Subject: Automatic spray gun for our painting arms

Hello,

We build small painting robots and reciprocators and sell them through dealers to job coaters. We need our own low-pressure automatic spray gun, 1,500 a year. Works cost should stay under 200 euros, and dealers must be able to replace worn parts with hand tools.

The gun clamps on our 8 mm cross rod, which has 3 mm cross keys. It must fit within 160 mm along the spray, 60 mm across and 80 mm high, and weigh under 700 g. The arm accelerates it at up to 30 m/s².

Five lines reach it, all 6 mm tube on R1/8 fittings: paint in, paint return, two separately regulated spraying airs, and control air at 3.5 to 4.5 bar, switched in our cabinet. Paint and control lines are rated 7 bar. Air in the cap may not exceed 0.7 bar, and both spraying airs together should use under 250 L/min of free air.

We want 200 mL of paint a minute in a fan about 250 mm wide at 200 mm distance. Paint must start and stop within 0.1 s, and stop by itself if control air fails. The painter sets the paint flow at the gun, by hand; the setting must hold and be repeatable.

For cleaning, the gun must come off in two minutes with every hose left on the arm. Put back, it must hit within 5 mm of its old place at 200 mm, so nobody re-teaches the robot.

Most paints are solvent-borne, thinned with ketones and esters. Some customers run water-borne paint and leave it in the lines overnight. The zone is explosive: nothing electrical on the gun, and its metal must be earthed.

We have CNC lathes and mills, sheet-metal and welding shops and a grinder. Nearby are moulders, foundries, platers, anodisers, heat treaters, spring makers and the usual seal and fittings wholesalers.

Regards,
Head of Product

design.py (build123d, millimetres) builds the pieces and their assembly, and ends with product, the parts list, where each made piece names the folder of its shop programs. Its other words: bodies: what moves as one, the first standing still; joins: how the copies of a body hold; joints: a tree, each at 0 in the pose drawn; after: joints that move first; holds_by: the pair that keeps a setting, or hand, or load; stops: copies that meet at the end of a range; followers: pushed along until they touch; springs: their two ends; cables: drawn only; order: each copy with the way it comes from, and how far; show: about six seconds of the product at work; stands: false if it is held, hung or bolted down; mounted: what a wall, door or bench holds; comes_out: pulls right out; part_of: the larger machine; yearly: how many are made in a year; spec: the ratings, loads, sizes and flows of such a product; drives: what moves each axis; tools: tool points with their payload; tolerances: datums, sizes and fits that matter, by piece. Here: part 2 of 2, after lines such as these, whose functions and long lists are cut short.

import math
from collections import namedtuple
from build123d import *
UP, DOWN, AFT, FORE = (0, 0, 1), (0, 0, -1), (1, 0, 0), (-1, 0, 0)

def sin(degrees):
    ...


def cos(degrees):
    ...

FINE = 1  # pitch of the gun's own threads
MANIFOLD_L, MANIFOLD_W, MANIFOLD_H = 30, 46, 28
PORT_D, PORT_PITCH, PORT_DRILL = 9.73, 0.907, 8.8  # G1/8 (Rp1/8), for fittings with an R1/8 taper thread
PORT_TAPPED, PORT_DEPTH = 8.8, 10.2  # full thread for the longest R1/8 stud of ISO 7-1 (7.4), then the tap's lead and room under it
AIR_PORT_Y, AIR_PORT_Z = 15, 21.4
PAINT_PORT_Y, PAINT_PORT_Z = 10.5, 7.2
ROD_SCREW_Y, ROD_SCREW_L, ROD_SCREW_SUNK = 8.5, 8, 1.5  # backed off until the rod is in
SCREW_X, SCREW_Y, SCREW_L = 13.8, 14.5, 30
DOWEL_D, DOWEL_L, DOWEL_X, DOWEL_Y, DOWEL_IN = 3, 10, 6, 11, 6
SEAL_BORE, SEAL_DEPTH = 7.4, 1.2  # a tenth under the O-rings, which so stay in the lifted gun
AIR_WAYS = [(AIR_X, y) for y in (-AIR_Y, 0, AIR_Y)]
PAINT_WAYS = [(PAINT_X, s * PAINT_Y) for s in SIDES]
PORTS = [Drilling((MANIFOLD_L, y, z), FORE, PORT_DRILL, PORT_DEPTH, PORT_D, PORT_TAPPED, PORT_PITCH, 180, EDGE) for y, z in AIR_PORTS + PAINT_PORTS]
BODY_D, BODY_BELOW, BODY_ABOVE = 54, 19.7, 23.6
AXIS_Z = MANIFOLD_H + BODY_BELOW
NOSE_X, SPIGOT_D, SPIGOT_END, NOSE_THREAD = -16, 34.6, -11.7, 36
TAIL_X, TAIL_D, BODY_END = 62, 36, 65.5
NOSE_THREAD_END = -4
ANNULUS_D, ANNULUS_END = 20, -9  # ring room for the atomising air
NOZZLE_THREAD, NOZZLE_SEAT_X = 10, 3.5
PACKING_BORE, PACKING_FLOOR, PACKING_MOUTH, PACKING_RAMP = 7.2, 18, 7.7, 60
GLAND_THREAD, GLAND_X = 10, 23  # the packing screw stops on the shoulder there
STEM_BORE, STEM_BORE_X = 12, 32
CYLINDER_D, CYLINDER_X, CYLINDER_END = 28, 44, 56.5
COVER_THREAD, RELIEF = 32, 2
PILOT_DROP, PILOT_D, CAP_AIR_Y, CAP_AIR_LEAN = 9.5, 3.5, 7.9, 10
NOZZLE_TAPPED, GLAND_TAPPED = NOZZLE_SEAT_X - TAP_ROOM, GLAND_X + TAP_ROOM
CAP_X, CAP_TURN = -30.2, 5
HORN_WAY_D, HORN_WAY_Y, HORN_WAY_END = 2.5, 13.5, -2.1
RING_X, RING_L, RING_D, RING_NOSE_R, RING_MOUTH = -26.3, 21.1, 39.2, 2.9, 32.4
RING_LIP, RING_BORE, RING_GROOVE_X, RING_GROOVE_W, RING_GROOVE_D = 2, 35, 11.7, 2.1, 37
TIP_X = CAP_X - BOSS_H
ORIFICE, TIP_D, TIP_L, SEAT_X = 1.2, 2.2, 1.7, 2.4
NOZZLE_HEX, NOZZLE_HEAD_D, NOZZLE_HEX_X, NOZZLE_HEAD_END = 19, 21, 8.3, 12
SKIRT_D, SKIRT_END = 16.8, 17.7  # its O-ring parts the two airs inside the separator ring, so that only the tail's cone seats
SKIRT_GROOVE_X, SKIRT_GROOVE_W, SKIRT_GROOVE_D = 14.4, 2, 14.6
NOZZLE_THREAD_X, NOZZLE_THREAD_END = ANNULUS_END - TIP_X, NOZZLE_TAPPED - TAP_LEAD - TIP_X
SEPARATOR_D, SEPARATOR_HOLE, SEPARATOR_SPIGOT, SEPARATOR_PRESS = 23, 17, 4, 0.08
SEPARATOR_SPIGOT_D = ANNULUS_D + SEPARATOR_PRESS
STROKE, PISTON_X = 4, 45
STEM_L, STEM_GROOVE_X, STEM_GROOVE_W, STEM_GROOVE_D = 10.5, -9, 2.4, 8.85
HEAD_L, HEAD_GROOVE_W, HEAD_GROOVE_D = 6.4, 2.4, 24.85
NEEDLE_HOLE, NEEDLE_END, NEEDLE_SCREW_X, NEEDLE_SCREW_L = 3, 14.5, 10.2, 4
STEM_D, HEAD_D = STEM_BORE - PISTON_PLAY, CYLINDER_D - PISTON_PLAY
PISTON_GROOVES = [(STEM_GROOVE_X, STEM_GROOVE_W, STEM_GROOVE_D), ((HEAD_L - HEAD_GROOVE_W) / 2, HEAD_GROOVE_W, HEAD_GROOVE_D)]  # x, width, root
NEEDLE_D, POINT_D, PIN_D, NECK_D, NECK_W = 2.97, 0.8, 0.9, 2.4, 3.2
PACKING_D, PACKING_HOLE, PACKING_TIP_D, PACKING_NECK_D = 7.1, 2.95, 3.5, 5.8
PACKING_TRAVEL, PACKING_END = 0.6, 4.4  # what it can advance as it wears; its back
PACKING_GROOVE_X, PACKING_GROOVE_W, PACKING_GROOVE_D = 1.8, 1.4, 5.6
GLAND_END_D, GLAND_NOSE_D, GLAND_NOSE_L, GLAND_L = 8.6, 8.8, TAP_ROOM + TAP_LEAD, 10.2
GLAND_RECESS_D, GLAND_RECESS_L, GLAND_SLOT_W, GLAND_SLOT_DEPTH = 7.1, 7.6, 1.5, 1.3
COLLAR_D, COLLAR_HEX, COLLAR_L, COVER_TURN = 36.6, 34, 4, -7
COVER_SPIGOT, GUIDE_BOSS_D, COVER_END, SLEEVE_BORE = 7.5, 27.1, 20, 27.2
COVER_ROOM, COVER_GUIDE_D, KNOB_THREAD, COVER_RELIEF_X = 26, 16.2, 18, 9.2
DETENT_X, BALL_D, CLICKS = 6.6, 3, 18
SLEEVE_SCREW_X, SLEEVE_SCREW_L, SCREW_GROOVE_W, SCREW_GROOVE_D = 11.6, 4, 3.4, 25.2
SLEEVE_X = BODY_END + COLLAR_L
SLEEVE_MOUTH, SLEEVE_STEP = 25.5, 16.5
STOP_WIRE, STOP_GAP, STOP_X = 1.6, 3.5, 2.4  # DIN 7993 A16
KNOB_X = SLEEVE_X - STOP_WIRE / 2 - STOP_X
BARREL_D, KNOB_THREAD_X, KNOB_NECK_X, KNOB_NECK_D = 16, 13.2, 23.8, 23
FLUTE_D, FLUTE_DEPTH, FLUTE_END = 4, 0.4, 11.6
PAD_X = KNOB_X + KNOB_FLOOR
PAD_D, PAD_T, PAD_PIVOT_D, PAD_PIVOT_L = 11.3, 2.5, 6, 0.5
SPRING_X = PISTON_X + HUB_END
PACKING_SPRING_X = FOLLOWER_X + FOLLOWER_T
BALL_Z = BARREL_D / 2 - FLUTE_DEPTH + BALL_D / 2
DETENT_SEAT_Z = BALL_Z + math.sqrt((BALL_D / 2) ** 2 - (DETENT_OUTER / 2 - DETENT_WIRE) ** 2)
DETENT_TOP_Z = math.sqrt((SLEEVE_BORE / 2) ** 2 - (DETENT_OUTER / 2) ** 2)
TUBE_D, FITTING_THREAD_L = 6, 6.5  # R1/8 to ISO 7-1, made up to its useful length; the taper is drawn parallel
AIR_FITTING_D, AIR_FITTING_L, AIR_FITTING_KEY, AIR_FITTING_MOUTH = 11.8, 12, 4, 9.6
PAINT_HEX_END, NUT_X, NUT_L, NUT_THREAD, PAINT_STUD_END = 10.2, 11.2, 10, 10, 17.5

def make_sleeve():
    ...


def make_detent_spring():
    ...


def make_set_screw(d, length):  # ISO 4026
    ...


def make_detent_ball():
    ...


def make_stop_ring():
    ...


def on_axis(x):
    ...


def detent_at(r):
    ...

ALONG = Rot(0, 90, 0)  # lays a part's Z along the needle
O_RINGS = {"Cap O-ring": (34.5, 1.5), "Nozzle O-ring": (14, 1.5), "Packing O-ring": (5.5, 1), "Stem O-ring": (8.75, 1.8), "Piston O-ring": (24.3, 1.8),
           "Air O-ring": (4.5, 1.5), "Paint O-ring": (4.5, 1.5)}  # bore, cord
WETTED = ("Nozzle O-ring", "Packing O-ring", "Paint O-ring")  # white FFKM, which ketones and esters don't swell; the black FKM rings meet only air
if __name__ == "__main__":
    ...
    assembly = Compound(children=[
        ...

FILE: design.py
        on_axis(KNOB_X + STOP_X) * ALONG * make_stop_ring(),  # Stop ring-1
        detent_at(BALL_Z) * make_detent_ball(),  # Detent ball-1
        detent_at(DETENT_SEAT_Z) * make_detent_spring(),  # Detent spring-1
        on_axis(SLEEVE_X) * make_sleeve(),  # Sleeve-1
        on_axis(BODY_END + SLEEVE_SCREW_X) * Rot(-90, 0, 0) * Pos(0, 0, SCREW_GROOVE_D / 2 + SLEEVE_SCREW_L) * make_set_screw(3, SLEEVE_SCREW_L),  # Sleeve set screw-1
    ])


def made(name, material, finish, *threads):
    return {name: {"folder": name.lower().replace(" ", "_"), "material": material, "finish": finish, **({"threads": list(threads)} if threads else {})}}


def thread(male, d, start, end, pitch=FINE):
    return {"male": male, "d": d, "pitch": pitch, "from": [start, 0, 0], "to": [end, 0, 0]}


def put(copies, way, travel):
    return {"put": copies if isinstance(copies, list) else [copies], "from": way, "travel": travel}


ALUMINIUM, BLUE, GOLD, BLACK = "aluminium 6061-T6", "#0b7297 anodised aluminium", "#dfb06c anodised aluminium", "#1c1c1e anodised aluminium"
AIR_FITTING = "push-in pneumatic fitting R1/8 taper thread with sealant, 6 mm tube, round body with hexagon socket, 10 bar"
PAINT_FITTING = "compression fitting R1/8 taper thread with sealant, 6 mm tube, stainless, 10 bar"
PORT_THREAD = thread(True, PORT_D, 0, -FITTING_THREAD_L, PORT_PITCH)
PILOT_BAR, RATED_BAR = 3.5, 7
PISTON_AREA = math.pi / 4 * (CYLINDER_D ** 2 - STEM_BORE ** 2)
KNOB_TURN = 360 * STROKE / FINE
DETENT_WAY = (0, -sin(COVER_TURN), cos(COVER_TURN))
RING_SLACK = -90  # frees the air cap
GENERAL = "ISO 2768-fH"

product = {
    "name": "Low-pressure automatic spray gun on a manifold",
    "yearly": 1500,
    "pieces": {
        **made("Manifold", ALUMINIUM, BLUE, *[{**thread(False, PORT_D, 0, 0, PORT_PITCH), "from": p.at, "to": Vector(p.at) - (PORT_TAPPED, 0, 0)} for p in PORTS]),
        **made("Body", ALUMINIUM, GOLD, thread(True, NOSE_THREAD, SPIGOT_END, NOSE_THREAD_END), thread(False, NOZZLE_THREAD, ANNULUS_END, NOZZLE_TAPPED),
               thread(False, GLAND_THREAD, STEM_BORE_X, GLAND_TAPPED), thread(False, COVER_THREAD, BODY_END, CYLINDER_END + RELIEF)),
        **made("Air cap", "brass C360", "nickel"),
        **made("Cap ring", ALUMINIUM, BLACK, thread(False, NOSE_THREAD, RING_L, RING_GROOVE_X + RING_GROOVE_W)),
        **made("Slip washer", "PTFE", "white plastic"),
        **made("Fluid nozzle", "stainless steel 303", "stainless steel", thread(True, NOZZLE_THREAD, NOZZLE_THREAD_END, NOZZLE_THREAD_X)),
        **made("Separator ring", "acetal (POM)", "white plastic"),
        **made("Needle", "stainless steel 420", "stainless steel"),
        **made("Needle packing", "PTFE", "white plastic"),
        **made("Packing spring", "stainless spring steel 301", "stainless steel"),
        **made("Packing screw", "stainless steel 303", "stainless steel", thread(True, GLAND_THREAD, GLAND_NOSE_L, GLAND_L)),
        **made("Piston", ALUMINIUM, "#6b6b66 anodised aluminium"),
        **made("Needle spring", "stainless steel 304", "stainless steel"),
        **made("Spring pad", "brass C360", "brass"),
        **made("Cylinder cover", ALUMINIUM, "nickel", thread(True, COVER_THREAD, -COVER_SPIGOT, -RELIEF), thread(False, KNOB_THREAD, COVER_END, COVER_RELIEF_X + RELIEF)),
        **made("Sleeve", ALUMINIUM, BLUE),
        **made("Flow knob", ALUMINIUM, BLUE, thread(True, KNOB_THREAD, KNOB_THREAD_X, KNOB_NECK_X - RELIEF)),
        **made("Detent spring", "stainless steel 304", "stainless steel"),
        **{name: {"bought": f"ORING {bore}x{cord}", "material": "rubber FFKM" if name in WETTED else "rubber FKM", "finish": "white rubber" if name in WETTED else "black rubber"}
           for name, (bore, cord) in O_RINGS.items()},
        "Air fitting": {"bought": AIR_FITTING, "material": "brass", "finish": "brass", "grams": 9, "threads": [PORT_THREAD]},
        "Air fitting collar": {"bought": AIR_FITTING, "material": "pom", "finish": "#cfcdc4 plastic", "grams": 0.6},
        "Paint fitting": {"bought": PAINT_FITTING, "material": "stainless steel 316", "finish": "stainless steel", "grams": 14,
                          "threads": [PORT_THREAD, thread(True, NUT_THREAD, PAINT_STUD_END, PAINT_HEX_END)]},
        "Paint fitting nut": {"bought": PAINT_FITTING, "material": "stainless steel 316", "finish": "stainless steel", "grams": 5,
                              "threads": [thread(False, NUT_THREAD, NUT_X, PAINT_STUD_END)]},
        "Gun screw": {"bought": f"ISO4762 M5x{SCREW_L}", "material": "stainless steel 304", "finish": "stainless steel"},
        "Rod set screw": {"bought": f"ISO4026 M6x{ROD_SCREW_L}", "material": "stainless steel 304", "finish": "stainless steel"},
        "Needle set screw": {"bought": f"ISO4026 M3x{NEEDLE_SCREW_L}", "material": "stainless steel 304", "finish": "stainless steel"},
        "Sleeve set screw": {"bought": f"ISO4026 M3x{SLEEVE_SCREW_L}", "material": "stainless steel 304", "finish": "stainless steel"},
        "Dowel": {"bought": f"ISO2338 {DOWEL_D}x{DOWEL_L}", "material": "stainless steel 304", "finish": "stainless steel"},
        "Packing washer": {"bought": "ISO7089 M3", "material": "stainless steel 304", "finish": "stainless steel"},
        "Detent ball": {"bought": f"BALL {BALL_D}", "material": "stainless steel 420", "finish": "stainless steel"},
        "Stop ring": {"bought": "round wire snap ring DIN 7993 A16, on a shaft 16, wire 1.6, stainless", "material": "stainless spring steel 301", "finish": "stainless steel", "grams": 0.73},
    },
    "bodies": {
        "gun": ["Manifold-1", "Body-1"],
        "needle": ["Needle-1", "Piston-1", "Stem O-ring-1", "Piston O-ring-1", "Needle set screw-1", "Needle set screw-2"],
        "knob": ["Flow knob-1", "Stop ring-1", "Spring pad-1"],  # the pad travels with the knob but pivots on its floor
        "detent": ["Detent ball-1"],
        "ring": ["Cap ring-1", "Slip washer-1", "Cap O-ring-1"],
        "cap": ["Air cap-1"],
    },
    "joins": [["Dowel-1", "Manifold-1", "press"], ["Dowel-2", "Manifold-1", "press"], ["Separator ring-1", "Body-1", "press"], ["Stop ring-1", "Flow knob-1", "snap"],
              *[[f"Air fitting collar-{k}", f"Air fitting-{k}", "press"] for k in (1, 2, 3)]],  # as sold; the release button slides in it
    "joints": [
        {"name": "needle", "type": "slide", "on": "gun", "moves": "needle", "at": [PISTON_X, 0, AXIS_Z], "axis": AFT, "range": [0, STROKE]},
        {"name": "flow knob", "type": "screw", "on": "gun", "moves": "knob", "at": [KNOB_X + KNOB_THREAD_X, 0, AXIS_Z], "axis": FORE, "pitch": FINE,
         "range": [0, KNOB_TURN], "holds_by": ["Detent ball-1", "Flow knob-1"]},
        {"name": "detent", "type": "slide", "on": "gun", "moves": "detent", "at": detent_at(BALL_Z).position, "axis": DETENT_WAY, "range": [0, FLUTE_DEPTH]},
        {"name": "cap ring", "type": "screw", "on": "gun", "moves": "ring", "at": [SPIGOT_END, 0, AXIS_Z], "axis": AFT, "pitch": FINE, "range": [-11 * 360, 0], "comes_out": True},
        {"name": "air cap", "type": "hinge", "on": "ring", "moves": "cap", "at": [CAP_X, 0, AXIS_Z], "axis": AFT, "after": {"cap ring": RING_SLACK},
         "holds_by": ["Slip washer-1", "Air cap-1"]},
    ],
    "stops": [
        {"joint": "needle", "at": 0, "between": ["Needle-1", "Fluid nozzle-1"]},
        {"joint": "needle", "at": STROKE, "between": ["Piston-1", "Spring pad-1"]},
        {"joint": "flow knob", "at": 0, "between": ["Stop ring-1", "Cylinder cover-1"]},
        {"joint": "flow knob", "at": KNOB_TURN, "between": ["Spring pad-1", "Piston-1"]},
        {"joint": "cap ring", "at": 0, "between": ["Air cap-1", "Fluid nozzle-1"]},
    ],
    "followers": [{"joint": "detent", "between": ["Detent ball-1", "Flow knob-1"], "toward": -1}],
    "springs": [
        {"copy": "Needle spring-1", "from": ["needle", [SPRING_X, 0, AXIS_Z]], "to": ["knob", [PAD_X - PAD_T, 0, AXIS_Z]]},
        {"copy": "Packing spring-1", "from": ["gun", [PACKING_SPRING_X, 0, AXIS_Z]], "to": ["gun", [GLAND_X + GLAND_RECESS_L, 0, AXIS_Z]]},
        {"copy": "Detent spring-1", "from": ["detent", detent_at(DETENT_SEAT_Z).position], "to": ["gun", detent_at(DETENT_TOP_Z).position]},
    ],
    # Single-acting air cylinder in the body; the spring shuts the needle.
    "drives": [{"joint": "needle", "by": ["Body-1", "Piston-1"], "rated": round(PISTON_AREA * PILOT_BAR / 10), "peak": round(PISTON_AREA * RATED_BAR / 10), "speed": 85}],
    "tools": [{"on": "Fluid nozzle-1", "at": [TIP_X, 0, AXIS_Z], "payload_kg": 0}],
    # Nothing is electric. The machine's 6 mm tubes end in the manifold's fittings, each rated 7 bar:
    #   pilot air, upper middle: 3.5 to 4.5 bar from a three-way valve, which vents on a stop, so that the spring shuts the paint off
    #   fan air, upper near, and atomising air, upper far: each from a regulator and a two-way valve, 0.7 bar in the cap
    #   paint in, lower near, from a diaphragm pump; paint return, lower far, plugged if the paint doesn't circulate
    # The valves let both airs on before the pilot and off after it. Static goes from nozzle and body through the gun screws to the earth hole.
    # The needle's goes through piston, needle spring, spring pad, knob and cover to the body. Contact faces and threads on these ways stay free of anodising.
    "cables": [],
    # N m: nozzle 5, packing screw 1.5 (on its shoulder), cover 10, gun screws 4, rod screws 3, fittings 4, M3 set screws 0.5.
    # Packing screw and M3 set screws take thread lock; the air seals and the nozzle's, ring's and knob's threads are greased.
    # The needle is pushed home on the bare floor of its hole before its screws are tightened, since thread lock can insulate them.
    # Each needle is lapped into its nozzle at the bench, to a band 0.3 wide; the pair is leak-tested at 7 bar and is sold as one spare.
    "order": [
        put("Manifold-1", UP, 40),
        put(["Dowel-1", "Dowel-2"], UP, 15),
        put(["Rod set screw-1", "Rod set screw-2"], DOWN, 15),
        *[put([f"Paint fitting-{k}", f"Paint fitting nut-{k}"], AFT, 20) for k in (1, 2)],
        *[put([f"Air fitting-{k}", f"Air fitting collar-{k}"], AFT, 30) for k in (1, 2, 3)],
        {"group": "gun", "steps": [
            put("Body-1", UP, 40),
            put("Separator ring-1", FORE, 15),
            {"group": "nozzle", "steps": [put("Fluid nozzle-1", UP, 25), put("Nozzle O-ring-1", AFT, 25)]},
            put("@nozzle", FORE, 30),
            {"group": "packing", "steps": [put("Needle packing-1", UP, 15), put("Packing O-ring-1", FORE, 10)]},
            put("@packing", AFT, 55),
            put("Packing washer-1", AFT, 50),
            put("Packing spring-1", AFT, 50),
            put("Packing screw-1", AFT, 50),
            {"group": "needle", "steps": [
                put("Piston-1", UP, 30), put("Stem O-ring-1", FORE, 10), put("Piston O-ring-1", AFT, 40), put("Needle-1", FORE, 35),
                put("Needle set screw-1", UP, 15), put("Needle set screw-2", DOWN, 15)]},
            put("@needle", AFT, 105),
            put("Needle spring-1", AFT, 30),
            put("Spring pad-1", AFT, 25),
            {"group": "adjuster", "steps": [
                put("Cylinder cover-1", UP, 30), put("Flow knob-1", AFT, 25), put("Stop ring-1", FORE, 20), put("Detent ball-1", DETENT_WAY, 15),
                put("Detent spring-1", DETENT_WAY, 15), put("Sleeve-1", AFT, 45), put("Sleeve set screw-1", (0, 1, 0), 10)]},
            put("@adjuster", AFT, 50),
            {"group": "cap", "steps": [put("Cap ring-1", UP, 30), put("Slip washer-1", AFT, 25), put("Air cap-1", AFT, 35), put("Cap O-ring-1", AFT, 15)]},
            put("@cap", FORE, 35),
            put(["Air O-ring-1", "Air O-ring-2", "Air O-ring-3", "Paint O-ring-1", "Paint O-ring-2"], DOWN, 10)]},
        put("@gun", UP, 30),
        put(["Gun screw-1", "Gun screw-2"], DOWN, 40),
    ],
    "show": [
        {"move": {"needle": STROKE}, "seconds": 0.4}, {"move": {"needle": 0}, "seconds": 0.4},
        {"move": {"cap ring": RING_SLACK}, "seconds": 1}, {"move": {"cap ring": 0, "air cap": RING_SLACK - CAP_TURN}, "seconds": 1},
        {"move": {"flow knob": KNOB_TURN / 2}, "seconds": 1.5},
        {"move": {"needle": STROKE / 2}, "seconds": 0.3}, {"move": {"needle": 0}, "seconds": 0.3},
        {"move": {"flow knob": 0}, "seconds": 1.2},
    ],
    "tolerances": {
        "Body": {"general": GENERAL, "datums": [[SCREW_X, 0, -BODY_BELOW], [CYLINDER_X + 5, 0, CYLINDER_D / 2]], "features": [
            {"at": [NOSE_X + 2, 0, SPIGOT_D / 2], "size": "h9"},
            {"at": [CYLINDER_X + 5, 0, CYLINDER_D / 2], "size": "H8", "ra": 0.4},
            {"at": [CYLINDER_X - 5, 0, STEM_BORE / 2], "size": "H8", "position": 0.02, "ra": 0.4},
            {"at": [NOSE_X + 2, 0, ANNULUS_D / 2], "size": "H8"},
            {"at": [PACKING_FLOOR + 2, 0, PACKING_BORE / 2], "size": "H10"},
            *[{"at": [x + SEAL_BORE / 2 - 0.5, y, SEAL_DEPTH - BODY_BELOW], "place": 0.05} for x, y in AIR_WAYS + PAINT_WAYS]]},
        "Piston": {"general": GENERAL, "datums": [[NEEDLE_END, 0, 0], [1, 0, HEAD_D / 2]], "features": [
            *[{"at": [x, 0, HEAD_D / 2], "size": "h8", "ra": 0.8} for x in (1, HEAD_L - 1)],
            *[{"at": [x, 0, STEM_D / 2], "size": "h8", "position": 0.02, "ra": 0.8} for x in (1 - STEM_L, -1)],
            *[{"at": [x + width / 2, 0, root / 2], "size": "js8"} for x, width, root in PISTON_GROOVES]]},
        "Cap ring": {"general": GENERAL, "features": [{"at": [RING_GROOVE_X + RING_GROOVE_W / 2, 0, RING_GROOVE_D / 2], "size": "H9"}]},
        "Fluid nozzle": {"general": GENERAL, "datums": [[NOZZLE_HEAD_END, 0, NOZZLE_HEX / 2 - 0.5], [NOZZLE_HEAD_END + 1, 0, SKIRT_D / 2]], "features": [
            {"at": [NOZZLE_HEAD_END + 1, 0, SKIRT_D / 2], "size": "h9"},
            {"at": [SKIRT_GROOVE_X + SKIRT_GROOVE_W / 2, 0, SKIRT_GROOVE_D / 2], "size": "js9"},
            {"at": [SEAT_X / 2, 0, ORIFICE / 2], "size": "H10", "position": 0.05}]},
        "Needle": {"general": GENERAL, "features": [{"at": [PACKING_FLOOR - TIP_X, 0, NEEDLE_D / 2], "size": "h6", "ra": 0.2}]},
        "Needle packing": {"general": GENERAL, "features": [
            {"at": [PACKING_END / 2, 0, PACKING_HOLE / 2], "size": "H8"},
            *[{"at": [x, 0, PACKING_D / 2], "size": "h10"} for x in (PACKING_TRAVEL + 0.5, PACKING_END - 0.5)],
            {"at": [PACKING_GROOVE_X + PACKING_GROOVE_W / 2, 0, PACKING_GROOVE_D / 2], "size": "js10"}]},
        "Packing screw": {"general": GENERAL, "features": [{"at": [GLAND_RECESS_L / 2, 0, GLAND_RECESS_D / 2], "size": "H11"}]},
        "Separator ring": {"general": GENERAL, "features": [
            {"at": [SEPARATOR_SPIGOT / 2, 0, SEPARATOR_SPIGOT_D / 2], "size": "js8"}, {"at": [1, 0, SEPARATOR_HOLE / 2], "size": "H9"}]},
        "Cylinder cover": {"general": GENERAL, "features": [
            *[{"at": [x, GUIDE_BOSS_D / 2, 0], "size": "h9"} for x in (DETENT_X, COVER_END - 3)], {"at": [DETENT_X, COVER_GUIDE_D / 2, 0], "size": "H9"}]},
        "Sleeve": {"general": GENERAL, "features": [{"at": [SLEEVE_STEP / 2, 0, SLEEVE_BORE / 2], "size": "H9"}]},
    },
    "stands": False,
    "mounted": ["Manifold-1"],
    "part_of": "painting robot",
    "spec": {
        "grams": 625,
        "mates": [["Manifold-1", "G1/8"]],
        "loads": [{"in": "Body-1", "bar": RATED_BAR}, {"in": "Manifold-1", "bar": RATED_BAR}],
        "flows": [
            {"of": "paint", "bar": RATED_BAR, "in": [MANIFOLD_L + NUT_X, -PAINT_PORT_Y, PAINT_PORT_Z], "out": [TIP_X - 0.5, 0, AXIS_Z],
             "open": {"needle": STROKE}, "shut": {"needle": 0}, "bore": 1},
            {"of": "paint", "bar": RATED_BAR, "in": [MANIFOLD_L + NUT_X, -PAINT_PORT_Y, PAINT_PORT_Z], "out": [MANIFOLD_L + NUT_X, PAINT_PORT_Y, PAINT_PORT_Z], "bore": 2.5},
            {"of": "air", "bar": 0.7, "in": [MANIFOLD_L + AIR_FITTING_L, AIR_PORT_Y, AIR_PORT_Z], "out": [CAP_X + 3.5, 0, AXIS_Z + 5.5], "bore": 1.5},
            {"of": "air", "bar": 0.7, "in": [MANIFOLD_L + AIR_FITTING_L, -AIR_PORT_Y, AIR_PORT_Z],
             "out": [CAP_X - 1, HORN_WAY_Y * cos(CAP_TURN), AXIS_Z + HORN_WAY_Y * sin(CAP_TURN)], "bore": 2},
            {"of": "air", "bar": RATED_BAR, "in": [MANIFOLD_L + AIR_FITTING_L, 0, AIR_PORT_Z], "out": [CYLINDER_X - 1, 0, AXIS_Z - PILOT_DROP], "bore": 3},
        ],
    },
}
